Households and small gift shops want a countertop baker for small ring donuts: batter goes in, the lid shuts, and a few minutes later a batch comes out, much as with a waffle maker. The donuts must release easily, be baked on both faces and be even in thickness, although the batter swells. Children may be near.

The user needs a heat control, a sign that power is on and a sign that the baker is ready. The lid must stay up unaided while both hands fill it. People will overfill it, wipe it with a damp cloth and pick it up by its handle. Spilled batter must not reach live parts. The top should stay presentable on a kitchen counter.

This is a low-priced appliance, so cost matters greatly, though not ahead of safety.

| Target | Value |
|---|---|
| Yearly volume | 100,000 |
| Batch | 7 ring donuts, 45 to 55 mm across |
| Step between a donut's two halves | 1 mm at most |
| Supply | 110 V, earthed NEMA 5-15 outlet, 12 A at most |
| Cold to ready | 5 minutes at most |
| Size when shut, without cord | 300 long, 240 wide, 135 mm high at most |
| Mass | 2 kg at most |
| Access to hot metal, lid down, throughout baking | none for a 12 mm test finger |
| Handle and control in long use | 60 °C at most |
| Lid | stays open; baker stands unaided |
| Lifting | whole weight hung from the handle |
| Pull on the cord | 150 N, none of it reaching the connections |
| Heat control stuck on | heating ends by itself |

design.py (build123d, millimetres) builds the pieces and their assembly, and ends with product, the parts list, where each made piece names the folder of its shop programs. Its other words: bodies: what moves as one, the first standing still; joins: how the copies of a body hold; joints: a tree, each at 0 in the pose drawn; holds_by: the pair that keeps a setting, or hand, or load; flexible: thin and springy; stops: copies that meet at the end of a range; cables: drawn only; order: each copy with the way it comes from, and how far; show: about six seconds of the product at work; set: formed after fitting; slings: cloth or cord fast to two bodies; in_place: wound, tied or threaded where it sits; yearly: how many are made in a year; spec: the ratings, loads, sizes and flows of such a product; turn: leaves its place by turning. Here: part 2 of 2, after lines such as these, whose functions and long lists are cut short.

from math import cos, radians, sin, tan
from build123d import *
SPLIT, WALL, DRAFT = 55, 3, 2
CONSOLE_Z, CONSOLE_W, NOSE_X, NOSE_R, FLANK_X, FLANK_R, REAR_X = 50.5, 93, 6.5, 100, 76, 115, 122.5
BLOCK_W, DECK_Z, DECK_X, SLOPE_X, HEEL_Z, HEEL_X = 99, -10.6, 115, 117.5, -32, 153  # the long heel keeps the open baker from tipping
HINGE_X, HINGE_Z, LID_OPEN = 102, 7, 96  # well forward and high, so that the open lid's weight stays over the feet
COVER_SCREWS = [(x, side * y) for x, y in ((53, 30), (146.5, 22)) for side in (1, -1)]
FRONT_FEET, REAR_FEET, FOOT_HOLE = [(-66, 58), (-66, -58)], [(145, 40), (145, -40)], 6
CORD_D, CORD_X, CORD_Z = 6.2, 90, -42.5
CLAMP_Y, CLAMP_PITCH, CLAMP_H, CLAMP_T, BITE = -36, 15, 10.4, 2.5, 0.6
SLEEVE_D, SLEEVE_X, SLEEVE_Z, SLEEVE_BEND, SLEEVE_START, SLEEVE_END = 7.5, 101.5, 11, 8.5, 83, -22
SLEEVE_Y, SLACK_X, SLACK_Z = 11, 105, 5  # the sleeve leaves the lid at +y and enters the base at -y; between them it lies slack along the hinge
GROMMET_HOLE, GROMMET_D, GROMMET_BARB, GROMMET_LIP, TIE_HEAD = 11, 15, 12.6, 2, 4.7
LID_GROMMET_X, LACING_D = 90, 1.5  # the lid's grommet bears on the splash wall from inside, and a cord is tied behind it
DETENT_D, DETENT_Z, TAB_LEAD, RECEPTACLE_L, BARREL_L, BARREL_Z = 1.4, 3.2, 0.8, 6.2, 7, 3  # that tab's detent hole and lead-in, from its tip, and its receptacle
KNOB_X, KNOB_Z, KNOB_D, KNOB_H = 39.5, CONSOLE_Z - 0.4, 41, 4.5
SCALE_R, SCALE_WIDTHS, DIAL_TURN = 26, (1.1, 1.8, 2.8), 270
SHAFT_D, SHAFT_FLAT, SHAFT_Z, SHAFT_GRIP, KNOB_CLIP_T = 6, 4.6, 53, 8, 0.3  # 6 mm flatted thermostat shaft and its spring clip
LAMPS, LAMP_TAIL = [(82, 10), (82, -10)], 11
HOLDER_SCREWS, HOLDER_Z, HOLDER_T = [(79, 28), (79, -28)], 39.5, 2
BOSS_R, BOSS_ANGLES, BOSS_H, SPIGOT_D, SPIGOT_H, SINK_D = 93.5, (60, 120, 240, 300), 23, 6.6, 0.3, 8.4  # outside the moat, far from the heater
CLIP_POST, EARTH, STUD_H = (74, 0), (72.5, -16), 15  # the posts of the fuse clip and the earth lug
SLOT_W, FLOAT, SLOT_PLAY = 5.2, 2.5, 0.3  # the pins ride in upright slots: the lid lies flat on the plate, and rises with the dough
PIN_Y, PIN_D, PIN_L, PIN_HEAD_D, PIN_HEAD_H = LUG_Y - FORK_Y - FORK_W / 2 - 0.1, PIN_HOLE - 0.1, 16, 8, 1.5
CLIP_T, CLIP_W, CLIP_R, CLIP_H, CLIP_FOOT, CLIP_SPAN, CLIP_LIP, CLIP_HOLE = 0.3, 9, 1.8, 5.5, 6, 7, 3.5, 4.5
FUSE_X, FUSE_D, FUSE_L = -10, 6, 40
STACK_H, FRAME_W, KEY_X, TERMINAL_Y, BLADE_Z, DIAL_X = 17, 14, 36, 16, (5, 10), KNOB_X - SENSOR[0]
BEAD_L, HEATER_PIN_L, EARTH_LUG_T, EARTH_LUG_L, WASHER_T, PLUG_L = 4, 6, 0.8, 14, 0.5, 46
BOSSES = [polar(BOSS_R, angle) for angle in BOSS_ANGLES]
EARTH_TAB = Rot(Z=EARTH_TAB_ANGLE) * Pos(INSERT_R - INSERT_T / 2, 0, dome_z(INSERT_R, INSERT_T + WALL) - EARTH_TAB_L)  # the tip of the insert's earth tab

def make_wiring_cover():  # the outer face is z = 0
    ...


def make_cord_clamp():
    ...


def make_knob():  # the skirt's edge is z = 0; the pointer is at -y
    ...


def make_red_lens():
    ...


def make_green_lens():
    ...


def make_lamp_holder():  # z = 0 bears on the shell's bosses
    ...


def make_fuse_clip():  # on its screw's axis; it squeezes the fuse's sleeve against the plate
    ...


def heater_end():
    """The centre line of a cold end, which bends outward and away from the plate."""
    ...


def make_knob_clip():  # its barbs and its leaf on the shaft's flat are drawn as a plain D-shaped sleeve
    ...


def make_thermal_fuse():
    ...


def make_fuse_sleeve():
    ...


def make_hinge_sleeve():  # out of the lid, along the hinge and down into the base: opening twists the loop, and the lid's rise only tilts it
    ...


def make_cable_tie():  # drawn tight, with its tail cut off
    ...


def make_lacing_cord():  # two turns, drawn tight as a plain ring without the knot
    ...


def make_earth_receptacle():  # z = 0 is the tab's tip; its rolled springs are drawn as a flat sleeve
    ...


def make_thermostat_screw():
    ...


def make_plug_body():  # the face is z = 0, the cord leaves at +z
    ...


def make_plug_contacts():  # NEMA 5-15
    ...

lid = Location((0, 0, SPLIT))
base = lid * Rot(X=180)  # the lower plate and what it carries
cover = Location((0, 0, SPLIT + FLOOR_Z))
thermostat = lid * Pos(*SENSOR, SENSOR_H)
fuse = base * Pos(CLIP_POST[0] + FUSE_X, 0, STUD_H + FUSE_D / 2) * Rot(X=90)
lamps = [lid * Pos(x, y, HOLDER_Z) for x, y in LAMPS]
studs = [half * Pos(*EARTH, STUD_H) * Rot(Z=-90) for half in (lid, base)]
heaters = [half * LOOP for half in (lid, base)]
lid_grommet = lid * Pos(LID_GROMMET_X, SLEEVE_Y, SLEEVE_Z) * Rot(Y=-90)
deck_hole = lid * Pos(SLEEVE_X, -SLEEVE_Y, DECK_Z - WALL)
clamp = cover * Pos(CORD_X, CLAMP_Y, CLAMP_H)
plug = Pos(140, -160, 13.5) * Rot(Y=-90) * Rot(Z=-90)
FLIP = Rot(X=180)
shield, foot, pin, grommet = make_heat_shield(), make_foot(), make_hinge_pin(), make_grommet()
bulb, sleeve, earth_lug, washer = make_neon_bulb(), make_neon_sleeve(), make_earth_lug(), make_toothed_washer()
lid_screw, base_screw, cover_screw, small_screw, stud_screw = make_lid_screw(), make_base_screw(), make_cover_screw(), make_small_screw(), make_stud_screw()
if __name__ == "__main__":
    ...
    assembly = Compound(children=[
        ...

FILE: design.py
        thermostat * Pos(Z=STACK_H) * make_thermostat_screw(),  # Thermostat screw-1
        lid * Pos(KNOB_X, 0, KNOB_Z) * make_knob(),  # Knob-1
        lid * Pos(KNOB_X, 0, SHAFT_Z) * make_knob_clip(),  # Knob clip-1
        lid * Pos(Z=CONSOLE_Z - WALL) * make_red_lens(),  # Red lens-1
        lid * Pos(Z=CONSOLE_Z - WALL) * make_green_lens(),  # Green lens-1
        lid * Pos(Z=HOLDER_Z) * make_lamp_holder(),  # Lamp holder-1

        lamps[0] * bulb,  # Neon bulb-1
        lamps[0] * sleeve,  # Neon sleeve-1
        lamps[1] * bulb,  # Green neon bulb-1
        lamps[1] * sleeve,  # Green neon sleeve-1
        *[lid * Pos(x, y, HOLDER_Z - HOLDER_T) * FLIP * small_screw for x, y in HOLDER_SCREWS],  # Small screw
        lid * make_hinge_sleeve(),  # Hinge sleeve-1
        deck_hole * grommet,  # Grommet-1
        deck_hole * Pos(Z=-TIE_HEAD / 2) * make_cable_tie(),  # Cable tie-1
        lid_grommet * Pos(Z=-GROMMET_LIP - WALL) * grommet,  # Grommet-2
        lid_grommet * Pos(Z=GROMMET_LIP) * make_lacing_cord(),  # Lacing cord-1
        lid * EARTH_TAB * make_earth_receptacle(),  # Earth receptacle-1
        fuse * make_thermal_fuse(),  # Thermal fuse-1
        fuse * make_fuse_sleeve(),  # Fuse sleeve-1
        base * Pos(*CLIP_POST, STUD_H) * make_fuse_clip(),  # Fuse clip-1
        *[stud * washer for stud in studs],  # Toothed washer
        *[stud * Pos(Z=WASHER_T) * earth_lug for stud in studs],  # Earth lug
        *[stud * Pos(Z=EARTH_LUG_T + WASHER_T) * stud_screw for stud in studs],  # Stud screw
        base * Pos(*CLIP_POST, STUD_H + CLIP_T) * stud_screw,  # Stud screw-3
        *[lid * Pos(x, y, 0.1) * FLIP * lid_screw for x, y in BOSSES],  # Lid screw
        *[base * Pos(x, y, BOSS_H + WALL) * base_screw for x, y in BOSSES],  # Base screw
        cover * make_wiring_cover(),  # Wiring cover-1
        clamp * make_cord_clamp(),  # Cord clamp-1
        *[clamp * Pos(side * CLAMP_PITCH / 2, 0, CLAMP_T) * small_screw for side in (1, -1)],  # Small screw
        *[cover * Pos(x, y) * FLIP * cover_screw for x, y in COVER_SCREWS],  # Cover screw
        *[cover * Pos(x, y) * foot for x, y in FRONT_FEET + REAR_FEET],  # Foot
        plug * make_plug_body(),  # Plug body-1
        plug * make_plug_contacts(),  # Plug contacts-1
    ])


def copies(name, count):
    return [f"{name}-{k + 1}" for k in range(count)]


def point(place, x=0, y=0, z=0):
    return [round(v, 2) for v in (place * Pos(x, y, z)).position]


def put(names, way=1, travel=40):
    return {"put": names, "from": [0, 0, way], "travel": travel}


def lead(colour, *through, d=2.2, skin="silicone"):
    return {"d": d, "finish": f"{colour} {skin}", "through": [list(stop) for stop in through]}


def across_hinge(u, v):
    """A lead's way from the lid down into the base, through the sleeve's slack loop, u and v off its middle."""
    middle = point(lid, (SLACK_X + SLEEVE_X) / 2 + u, 0, (SLEEVE_Z + SLACK_Z) / 2 + v)
    return [*[("lid", point(lid, x, SLEEVE_Y + u, SLEEVE_Z + v), [1, 0, 0]) for x in (SLEEVE_START, LID_GROMMET_X + WALL + GROMMET_LIP)],
            ("base", middle, [SLEEVE_X - SLACK_X, -2 * SLEEVE_Y, SLACK_Z - SLEEVE_Z]),
            *[("base", point(lid, SLEEVE_X + u, -SLEEVE_Y - v, z), [0, 0, -1]) for z in (-2, SLEEVE_END)]]


def backward(stops):
    return [(body, at, [-v for v in way]) for body, at, way in stops[::-1]]


def past_shield(body, pin, y, z, lane=0):
    """A lead's way from a heater's pin in front, back along the cool side of the heat shield."""
    side = 1 if y > 0 else -1
    return [(body, pin, [0, side, (z - pin[2]) / 8]), (body, [-68 - lane, side * (26 + lane), z], [1, side * 0.4, 0]), (body, [30, y, z], [1, 0, 0])]


HEATER = "tubular heater 110 V 500 W, 6.5 mm, loop 108"
THERMOSTAT = "adjustable bimetal thermostat, off to 200 C, 250 V 16 A, 6 mm flatted shaft"
FUSE = "thermal fuse 240 C, 250 V 15 A, in a glass-fibre sleeve"
NEON = "neon indicator lamp 110 V 0.1 W with series resistor in a silicone sleeve"
GREEN_NEON = "green phosphor-coated " + NEON
PLUG = "moulded earthed mains plug with 0.9 m cord SVT 18/3 AWG 105 C, 125 V 10 A"
THERMOSTAT_PARTS = ["Thermostat frame-1", "Thermostat stack-1", "Thermostat blades-1"]
RED_LAMP, GREEN_LAMP = ["Neon bulb-1", "Neon sleeve-1"], ["Green neon bulb-1", "Green neon sleeve-1"]

# Terminals; a heater's first pin is switched live, its second neutral
_end = heater_end()
PIN_TIP = _end @ 1 + (_end % 1) * (BEAD_L + HEATER_PIN_L)
upper_pin = [point(heaters[0], PIN_TIP.X, -side * PIN_TIP.Y, PIN_TIP.Z) for side in (1, -1)]
lower_pin = [point(heaters[1], PIN_TIP.X, side * PIN_TIP.Y, PIN_TIP.Z) for side in (1, -1)]
line_tab, load_tab = [point(thermostat, 0, side * TERMINAL_Y, z + 0.4) for z, side in zip(BLADE_Z, (-1, 1))]
fuse_in, fuse_out = [point(fuse, 0, 0, side * FUSE_L / 2) for side in (1, -1)]
red, green = [[point(lamp, 0, y, -LAMP_TAIL) for y in (1.3, -1.3)] for lamp in lamps]
upper_earth, lower_earth = [point(stud, EARTH_LUG_L, 0, WASHER_T + 2.1) for stud in studs]
insert_earth = point(lid * EARTH_TAB, 0, BARREL_L / 4, -BARREL_Z)
cord_end = point(lid, CORD_X, CLAMP_Y + 10, CORD_Z)

product = {
    "name": "Round electric donut maker",
    "yearly": 100000,
    "pieces": {
        # The shells are of the heat-resistant, mineral-filled phenolic that such bakers use
        "Upper shell": {"folder": "upper_shell", "material": "bakelite", "finish": "#0d0d0e plastic"},
        "Lower shell": {"folder": "lower_shell", "material": "bakelite", "finish": "#0d0d0e plastic"},
        "Wiring cover": {"folder": "wiring_cover", "material": "PBT-GF30 V0", "finish": "black plastic"},
        "Insert": {"folder": "insert", "material": "stainless steel 430", "finish": "brushed stainless steel", "set": True},
        "Upper plate": {"folder": "upper_plate", "material": "aluminium A380", "finish": "#262628 ptfe paint", "set": True},
        "Lower plate": {"folder": "lower_plate", "material": "aluminium A380", "finish": "#262628 ptfe paint", "set": True},
        "Hinge pin": {"folder": "hinge_pin", "material": "stainless steel 304", "finish": "stainless steel"},
        "Heat shield": {"folder": "heat_shield", "material": "galvanised steel DX51D", "finish": "zinc steel"},
        "Fuse clip": {"folder": "fuse_clip", "material": "stainless spring steel 301", "finish": "stainless steel"},
        "Knob": {"folder": "knob", "material": "PBT-GF30", "finish": "#0d0d0e plastic"},
        "Red lens": {"folder": "red_lens", "material": "PC", "finish": "#c8280f translucent plastic"},
        "Green lens": {"folder": "green_lens", "material": "PC", "finish": "#0c9a70 translucent plastic"},
        "Lamp holder": {"folder": "lamp_holder", "material": "PBT-GF30 V0", "finish": "white plastic"},
        "Cord clamp": {"folder": "cord_clamp", "material": "PBT-GF30 V0", "finish": "white plastic"},
        "Foot": {"folder": "foot", "material": "silicone", "finish": "black rubber"},
        "Heater tube": {"bought": HEATER, "material": "stainless steel", "finish": "steel", "grams": 45},
        "Heater beads": {"bought": HEATER, "material": "ceramic", "finish": "white", "grams": 0.5},
        "Heater pins": {"bought": HEATER, "material": "steel, nickel-plated", "finish": "steel", "grams": 0.5},
        "Thermostat frame": {"bought": THERMOSTAT, "material": "zinc steel", "finish": "zinc steel", "grams": 11},
        "Thermostat stack": {"bought": THERMOSTAT, "material": "ceramic", "finish": "#c8708c", "grams": 4},
        "Thermostat blades": {"bought": THERMOSTAT, "material": "brass", "finish": "nickel plated", "grams": 3},
        "Thermostat shaft": {"bought": THERMOSTAT, "material": "brass", "finish": "brass", "grams": 5},
        "Knob clip": {"bought": "barbed knob spring clip for a 6 mm flatted shaft, 8 long", "material": "spring steel", "finish": "blackened steel", "grams": 0.3},
        "Thermal fuse": {"bought": FUSE, "material": "copper, tinned", "finish": "tin", "grams": 1.5},
        "Fuse sleeve": {"bought": FUSE, "material": "glass fabric", "finish": "white", "grams": 0.5},
        "Neon bulb": {"bought": NEON, "material": "glass", "finish": "clear", "grams": 0.3},
        "Neon sleeve": {"bought": NEON, "material": "silicone", "finish": "white rubber", "grams": 0.5},
        "Green neon bulb": {"bought": GREEN_NEON, "material": "glass", "finish": "white glass", "grams": 0.3},
        "Green neon sleeve": {"bought": GREEN_NEON, "material": "silicone", "finish": "white rubber", "grams": 0.5},
        "Hinge sleeve": {"bought": "silicone-coated glass-fibre sleeve 5.5 x 7.5 mm, 65 long, 250 C", "material": "silicone on glass fabric", "finish": "black rubber", "grams": 1.5},
        "Grommet": {"bought": "push-in silicone grommet for an 11 mm hole, bore 7, 3 mm panel", "material": "silicone", "finish": "black rubber", "grams": 0.8, "flexible": True},
        "Cable tie": {"bought": "heat-proof cable tie 2.5 x 100, 150 C", "material": "pa46", "finish": "natural white nylon", "grams": 0.3, "flexible": True},
        "Lacing cord": {"bought": "glass-fibre lacing cord 1.5 mm, 400 C", "material": "glass fabric", "finish": "white", "grams": 0.2},
        "Earth receptacle": {"bought": "locking flag receptacle for a 4.8 x 0.5 tab with hole, IEC 61210, 250 C", "material": "steel, nickel-plated", "finish": "nickel plated",
                             "grams": 0.5, "flexible": True},
        "Earth lug": {"bought": "heat-proof ring terminal 2.5 mm2, M4", "material": "steel, nickel-plated", "finish": "nickel plated", "grams": 1.2},
        "Toothed washer": {"bought": "toothed lock washer DIN 6798 A 4.3", "material": "spring steel", "finish": "zinc steel", "grams": 0.2},
        "Plug body": {"bought": PLUG, "material": "pvc", "finish": "black", "grams": 20},
        "Plug contacts": {"bought": PLUG, "material": "brass", "finish": "brass", "grams": 7},
        # Tapping screws that go into the phenolic shells have thread-cutting tips
        "Lid screw": {"bought": "countersunk tapping screw ISO 7050 ST3.5 x 32, A2", "material": "stainless steel 304", "finish": "stainless steel", "grams": 1.9,
                      "threads": [{"male": True, "d": 3.5, "pitch": -1.3, "from": [0, 0, -3], "to": [0, 0, -32]}]},
        "Cover screw": {"bought": "TAPPING 2.9x13"},
        "Small screw": {"bought": "TAPPING 2.9x9.5"},
        "Base screw": {"bought": "ISO7045 M4x10"},

        "Thermostat screw": {"bought": "ISO7045 M4x25"},

        "Stud screw": {"bought": "ISO7045 M4x8"},
    },
    "bodies": {
        "base": ["Lower shell-1"],
        "lid": ["Upper shell-1", "Insert-1", "Upper plate-1", "Heater tube-1", "Heater beads-1", "Heater pins-1", "Heat shield-1", *THERMOSTAT_PARTS,
                "Thermostat screw-1", "Red lens-1", "Green lens-1", "Lamp holder-1", *RED_LAMP, *GREEN_LAMP,
                *copies("Small screw", 2), "Earth lug-1", "Toothed washer-1", "Stud screw-1", *copies("Lid screw", 4), *copies("Hinge pin", 2),
                "Grommet-2", "Lacing cord-1", "Earth receptacle-1"],
        "dial": ["Knob-1", "Knob clip-1", "Thermostat shaft-1"],
    },
    "joins": [
        ["Insert-1", "Upper shell-1", "stake"],  # six tabs are bent over, not upset
        ["Upper plate-1", "Heater tube-1", "stake"],
        ["Lower plate-1", "Heater tube-2", "stake"],
        ["Knob clip-1", "Knob-1", "press"],
        ["Knob clip-1", "Thermostat shaft-1", "clamp"],
        ["Grommet-1", "Lower shell-1", "snap"],
        ["Hinge sleeve-1", "Grommet-1", "press"],
        ["Cable tie-1", "Hinge sleeve-1", "tie"],
        ["Grommet-2", "Upper shell-1", "snap"],
        ["Lacing cord-1", "Hinge sleeve-1", "tie"],
        ["Earth receptacle-1", "Insert-1", "snap"],
        *[[sleeve, "Lamp holder-1", "press"] for _, sleeve in (RED_LAMP, GREEN_LAMP)],
        *[[foot, "Lower shell-1" if k < 2 else "Wiring cover-1", "snap"] for k, foot in enumerate(copies("Foot", 4))],
    ],
    "joints": [
        {"name": "lid", "type": "turn-slide", "on": "base", "moves": "lid", "at": point(lid, HINGE_X, 0, HINGE_Z), "axis": [0, 0, 1], "about": [0, 1, 0],
         "range": {"slide": [0, FLOAT], "turn": [0, LID_OPEN]}, "holds_by": "hand"},
        {"name": "dial", "type": "hinge", "on": "lid", "moves": "dial", "at": point(lid, KNOB_X), "axis": [0, 0, -1], "range": [0, DIAL_TURN],
         "holds_by": ["Thermostat shaft-1", "Thermostat frame-1"]},  # by its thread's friction; the thread's small rise is left out
    ],
    "stops": [
        *[{"joint": joint, "at": 0, "between": ["Upper plate-1", "Lower plate-1"]} for joint in ("lid.turn", "lid.slide")],
        {"joint": "lid.turn", "at": LID_OPEN, "between": ["Upper shell-1", "Lower shell-1"]},
        {"joint": "lid.slide", "at": FLOAT, "between": ["Hinge pin-1", "Lower plate-1"]},
        *[{"joint": "dial", "at": end, "between": ["Thermostat shaft-1", "Thermostat frame-1"]} for end in (0, DIAL_TURN)],
    ],
    "slings": [["Hinge sleeve-1", "base", "lid"]],  # gripped by a grommet in each half, and tied behind it
    "cables": [
        # But for the earths, leads end in push-on terminals, welds or crimps that are left undrawn
        # The cord is drawn short; behind the clamp its cores are crimped to heat-proof leads, drawn as one with them
        lead("black", ("base", point(plug, z=PLUG_L), [-1, 0, 0]), ("base", [68, -135, CORD_D / 2], [0, 1, 0]), ("base", [84, -80, 5], [0.35, 1, 0.1]),
             ("base", point(lid, CORD_X, -BLOCK_W / 2, CORD_Z), [0, 1, 0]), ("base", cord_end, [0, 1, 0]), d=CORD_D, skin="pvc"),
        lead("black", ("base", cord_end, [0, 1, 0.1]), ("base", [82, 16, 17], [-0.5, 1, 0.3]), ("base", [65, 30, 29], [-0.4, 0, 1]), ("base", fuse_in, [0, -1, 0])),
        lead("white", *past_shield("base", lower_pin[1], -14, 22), ("base", [76, -14, 18], [1, 0, -0.3]), ("base", cord_end, [0, -1, -0.4])),
        lead("green", ("base", cord_end, [0, 1, 0.2]), ("base", [85, 20, 24], [0, 1, 0.3]), ("base", [80, 39, 34], [-1, 0.3, 0.5]), ("base", lower_earth, [0, -1, 0])),
        # Across the hinge, in the sleeve: fused live, switched live, neutral and earth
        lead("red", ("lid", line_tab, [0, -1, 0]), ("lid", [66, -34, 82], [1, 0, 0]), ("lid", [73, -4, 77], [0, 1, -0.5]), *across_hinge(-1.1, 1.1),
             ("base", [84, -22, 29], [-0.8, -1, 0.1]), ("base", [68, -32, 35], [-1, 0, 0.3]), ("base", fuse_out, [0, 1, 0])),
        lead("brown", *past_shield("base", lower_pin[0], 14, 24), ("base", [90, -2, 23], [1, -0.6, 0]),
             *backward(across_hinge(1.1, 1.1)), ("lid", [74, 22, 76], [0, 1, 0.9]), ("lid", [66, 34, 85], [-1, 0, 0]), ("lid", load_tab, [0, -1, 0])),
        lead("white", *past_shield("lid", upper_pin[1], -42, 86), ("lid", [78, -34, 80], [0.2, 1, -0.3]), ("lid", [76, -2, 70], [0, 1, -0.6]), *across_hinge(1.1, -1.1),
             ("base", [88, -9, 26], [-1, 0, 0]), *backward(past_shield("base", lower_pin[1], -10, 25, -4))),
        lead("green", ("lid", upper_earth, [0.3, -1, 0]), ("lid", [81, -30, 70], [0, 1, -0.1]), ("lid", [78, 2, 65], [-0.1, 1, 0]), *across_hinge(-1.1, -1.1),
             ("base", [92, 6, 28], [-0.4, 1, 0]), ("base", [79, 36, 36], [-1, 0.4, 0.3]), ("base", lower_earth, [0, -1, 0])),
        # The insert is earthed by a flag receptacle that locks in the hole of its long tab
        lead("green", ("lid", insert_earth, [1, 0, 0]), ("lid", [38, -70, 85], [1, 0.55, 0]), ("lid", [62, -54, 82], [0.8, 1, -0.3]), ("lid", upper_earth, [0, 1, 0]), d=1.8),
        # Thermostat to the upper heater; red lamp across the fused supply, green across the thermostat
        lead("brown", *past_shield("lid", upper_pin[0], 40, 86), ("lid", [54, 37, 86], [1, -0.6, 0]), ("lid", load_tab, [0, -1, 0])),
        lead("red", ("lid", red[0], [0, 0, -1]), ("lid", [72, -4, 82], [-0.3, -1, 0]), ("lid", [66, -29, 83], [-1, -0.3, 0]), ("lid", line_tab, [0, 1, 0]), d=1.4),
        lead("white", *past_shield("lid", upper_pin[1], -45, 88, 3), ("lid", [76, -36, 85], [0, 1, -0.2]), ("lid", [78, 0, 79], [0.3, 1, 0]), ("lid", red[1], [0, 0, 1]), d=1.4),
        lead("brown", ("lid", green[0], [0, 0, -1]), ("lid", [72, 8, 83], [-0.3, 1, 0.2]), ("lid", [66, 29, 87], [-1, 0.3, 0]), ("lid", load_tab, [0, -1, 0]), d=1.4),
        lead("red", ("lid", green[1], [0, 0, -1]), ("lid", [67, -31, 79], [-1, -0.3, 0]), ("lid", line_tab, [0, 1, 0]), d=1.4),
    ],
    "order": [
        {"group": "lower half", "steps": [
            {"put": ["Lower plate-1"]}, put(["Heater tube-2", "Heater beads-2", "Heater pins-2"], -1), put(["Thermal fuse-1", "Fuse sleeve-1"], -1),
            put(["Fuse clip-1", "Toothed washer-2"], -1), put(["Earth lug-2"], -1), put(["Stud screw-2", "Stud screw-3"], -1), put(["Heat shield-2"], -1)]},
        {"group": "cover of the lid", "steps": [
            {"put": ["Upper shell-1"]}, put(["Insert-1"]), put(["Red lens-1"], -1, 60), put(["Green lens-1"], -1, 60), put(["Lamp holder-1"], -1, 60),
            put(copies("Small screw", 2), -1, 60), put(RED_LAMP, -1, 60), put(GREEN_LAMP, -1, 60), put(["Earth receptacle-1"], -1),
            {"put": ["Grommet-2"], "path": [[-10, 0, 0], [0, 0, -30]]}, {"put": ["Hinge sleeve-1"], "from": [1, 0, 0], "travel": 45},
            {"put": ["Lacing cord-1"], "in_place": "tied"}]},
        {"group": "knob", "steps": [{"put": ["Knob-1"]}, put(["Knob clip-1"], -1)]},
        {"group": "upper half", "steps": [
            {"put": ["Upper plate-1"]}, put(["Heater tube-1", "Heater beads-1", "Heater pins-1"]), put([*THERMOSTAT_PARTS, "Thermostat shaft-1"]),
            put(["Thermostat screw-1", "Toothed washer-1"]), put(["Earth lug-1"]), put(["Stud screw-1"]), put(["Heat shield-1"]),
            put(["@cover of the lid"], 1, 70), put(copies("Lid screw", 4), -1, 50), put(["@knob"])]},
        {"group": "bowl", "steps": [{"put": ["Lower shell-1"]}, put(["Foot-1", "Foot-2"], -1), put(["Grommet-1"])]},
        {"group": "cord entry", "steps": [{"put": ["Wiring cover-1"]}, put(["Foot-3", "Foot-4"], -1), put(["Cord clamp-1"]), put(["Small screw-3", "Small screw-4"])]},
        {"put": ["@lower half"]},
        put(["@upper half"], 1, 60),
        *[{"put": [pin], "path": [[0, -side * (PIN_L + 1), 0], [0, 0, -50]]} for pin, side in zip(copies("Hinge pin", 2), (1, -1))],
        put(["@bowl"], -1, 70), put(copies("Base screw", 4), -1, 50),
        {"put": ["Cable tie-1"], "in_place": "tied"},  # the lid's leads are then joined to the base's through the hatch
        put(["@cord entry"], -1), put(copies("Cover screw", 4), -1),
        put(["Plug body-1", "Plug contacts-1"]),  # the plug is moulded on its cord, and comes with it when the cord is clamped
    ],
    "show": [
        {"move": {"dial": 200}, "seconds": 1.2}, {"light": True, "seconds": 0.8}, {"move": {"lid.turn": LID_OPEN}, "seconds": 1.6},
        {"light": True, "seconds": 0.6}, {"move": {"lid.turn": 0}, "seconds": 1.4}, {"move": {"dial": 0}, "seconds": 0.8},
    ],
    "spec": {"grams": 1750, "volts": 110, "watts": 1000, "hot": {"Heater tube-1": 300, "Heater tube-2": 300, "Upper plate-1": 200, "Lower plate-1": 200}},
}
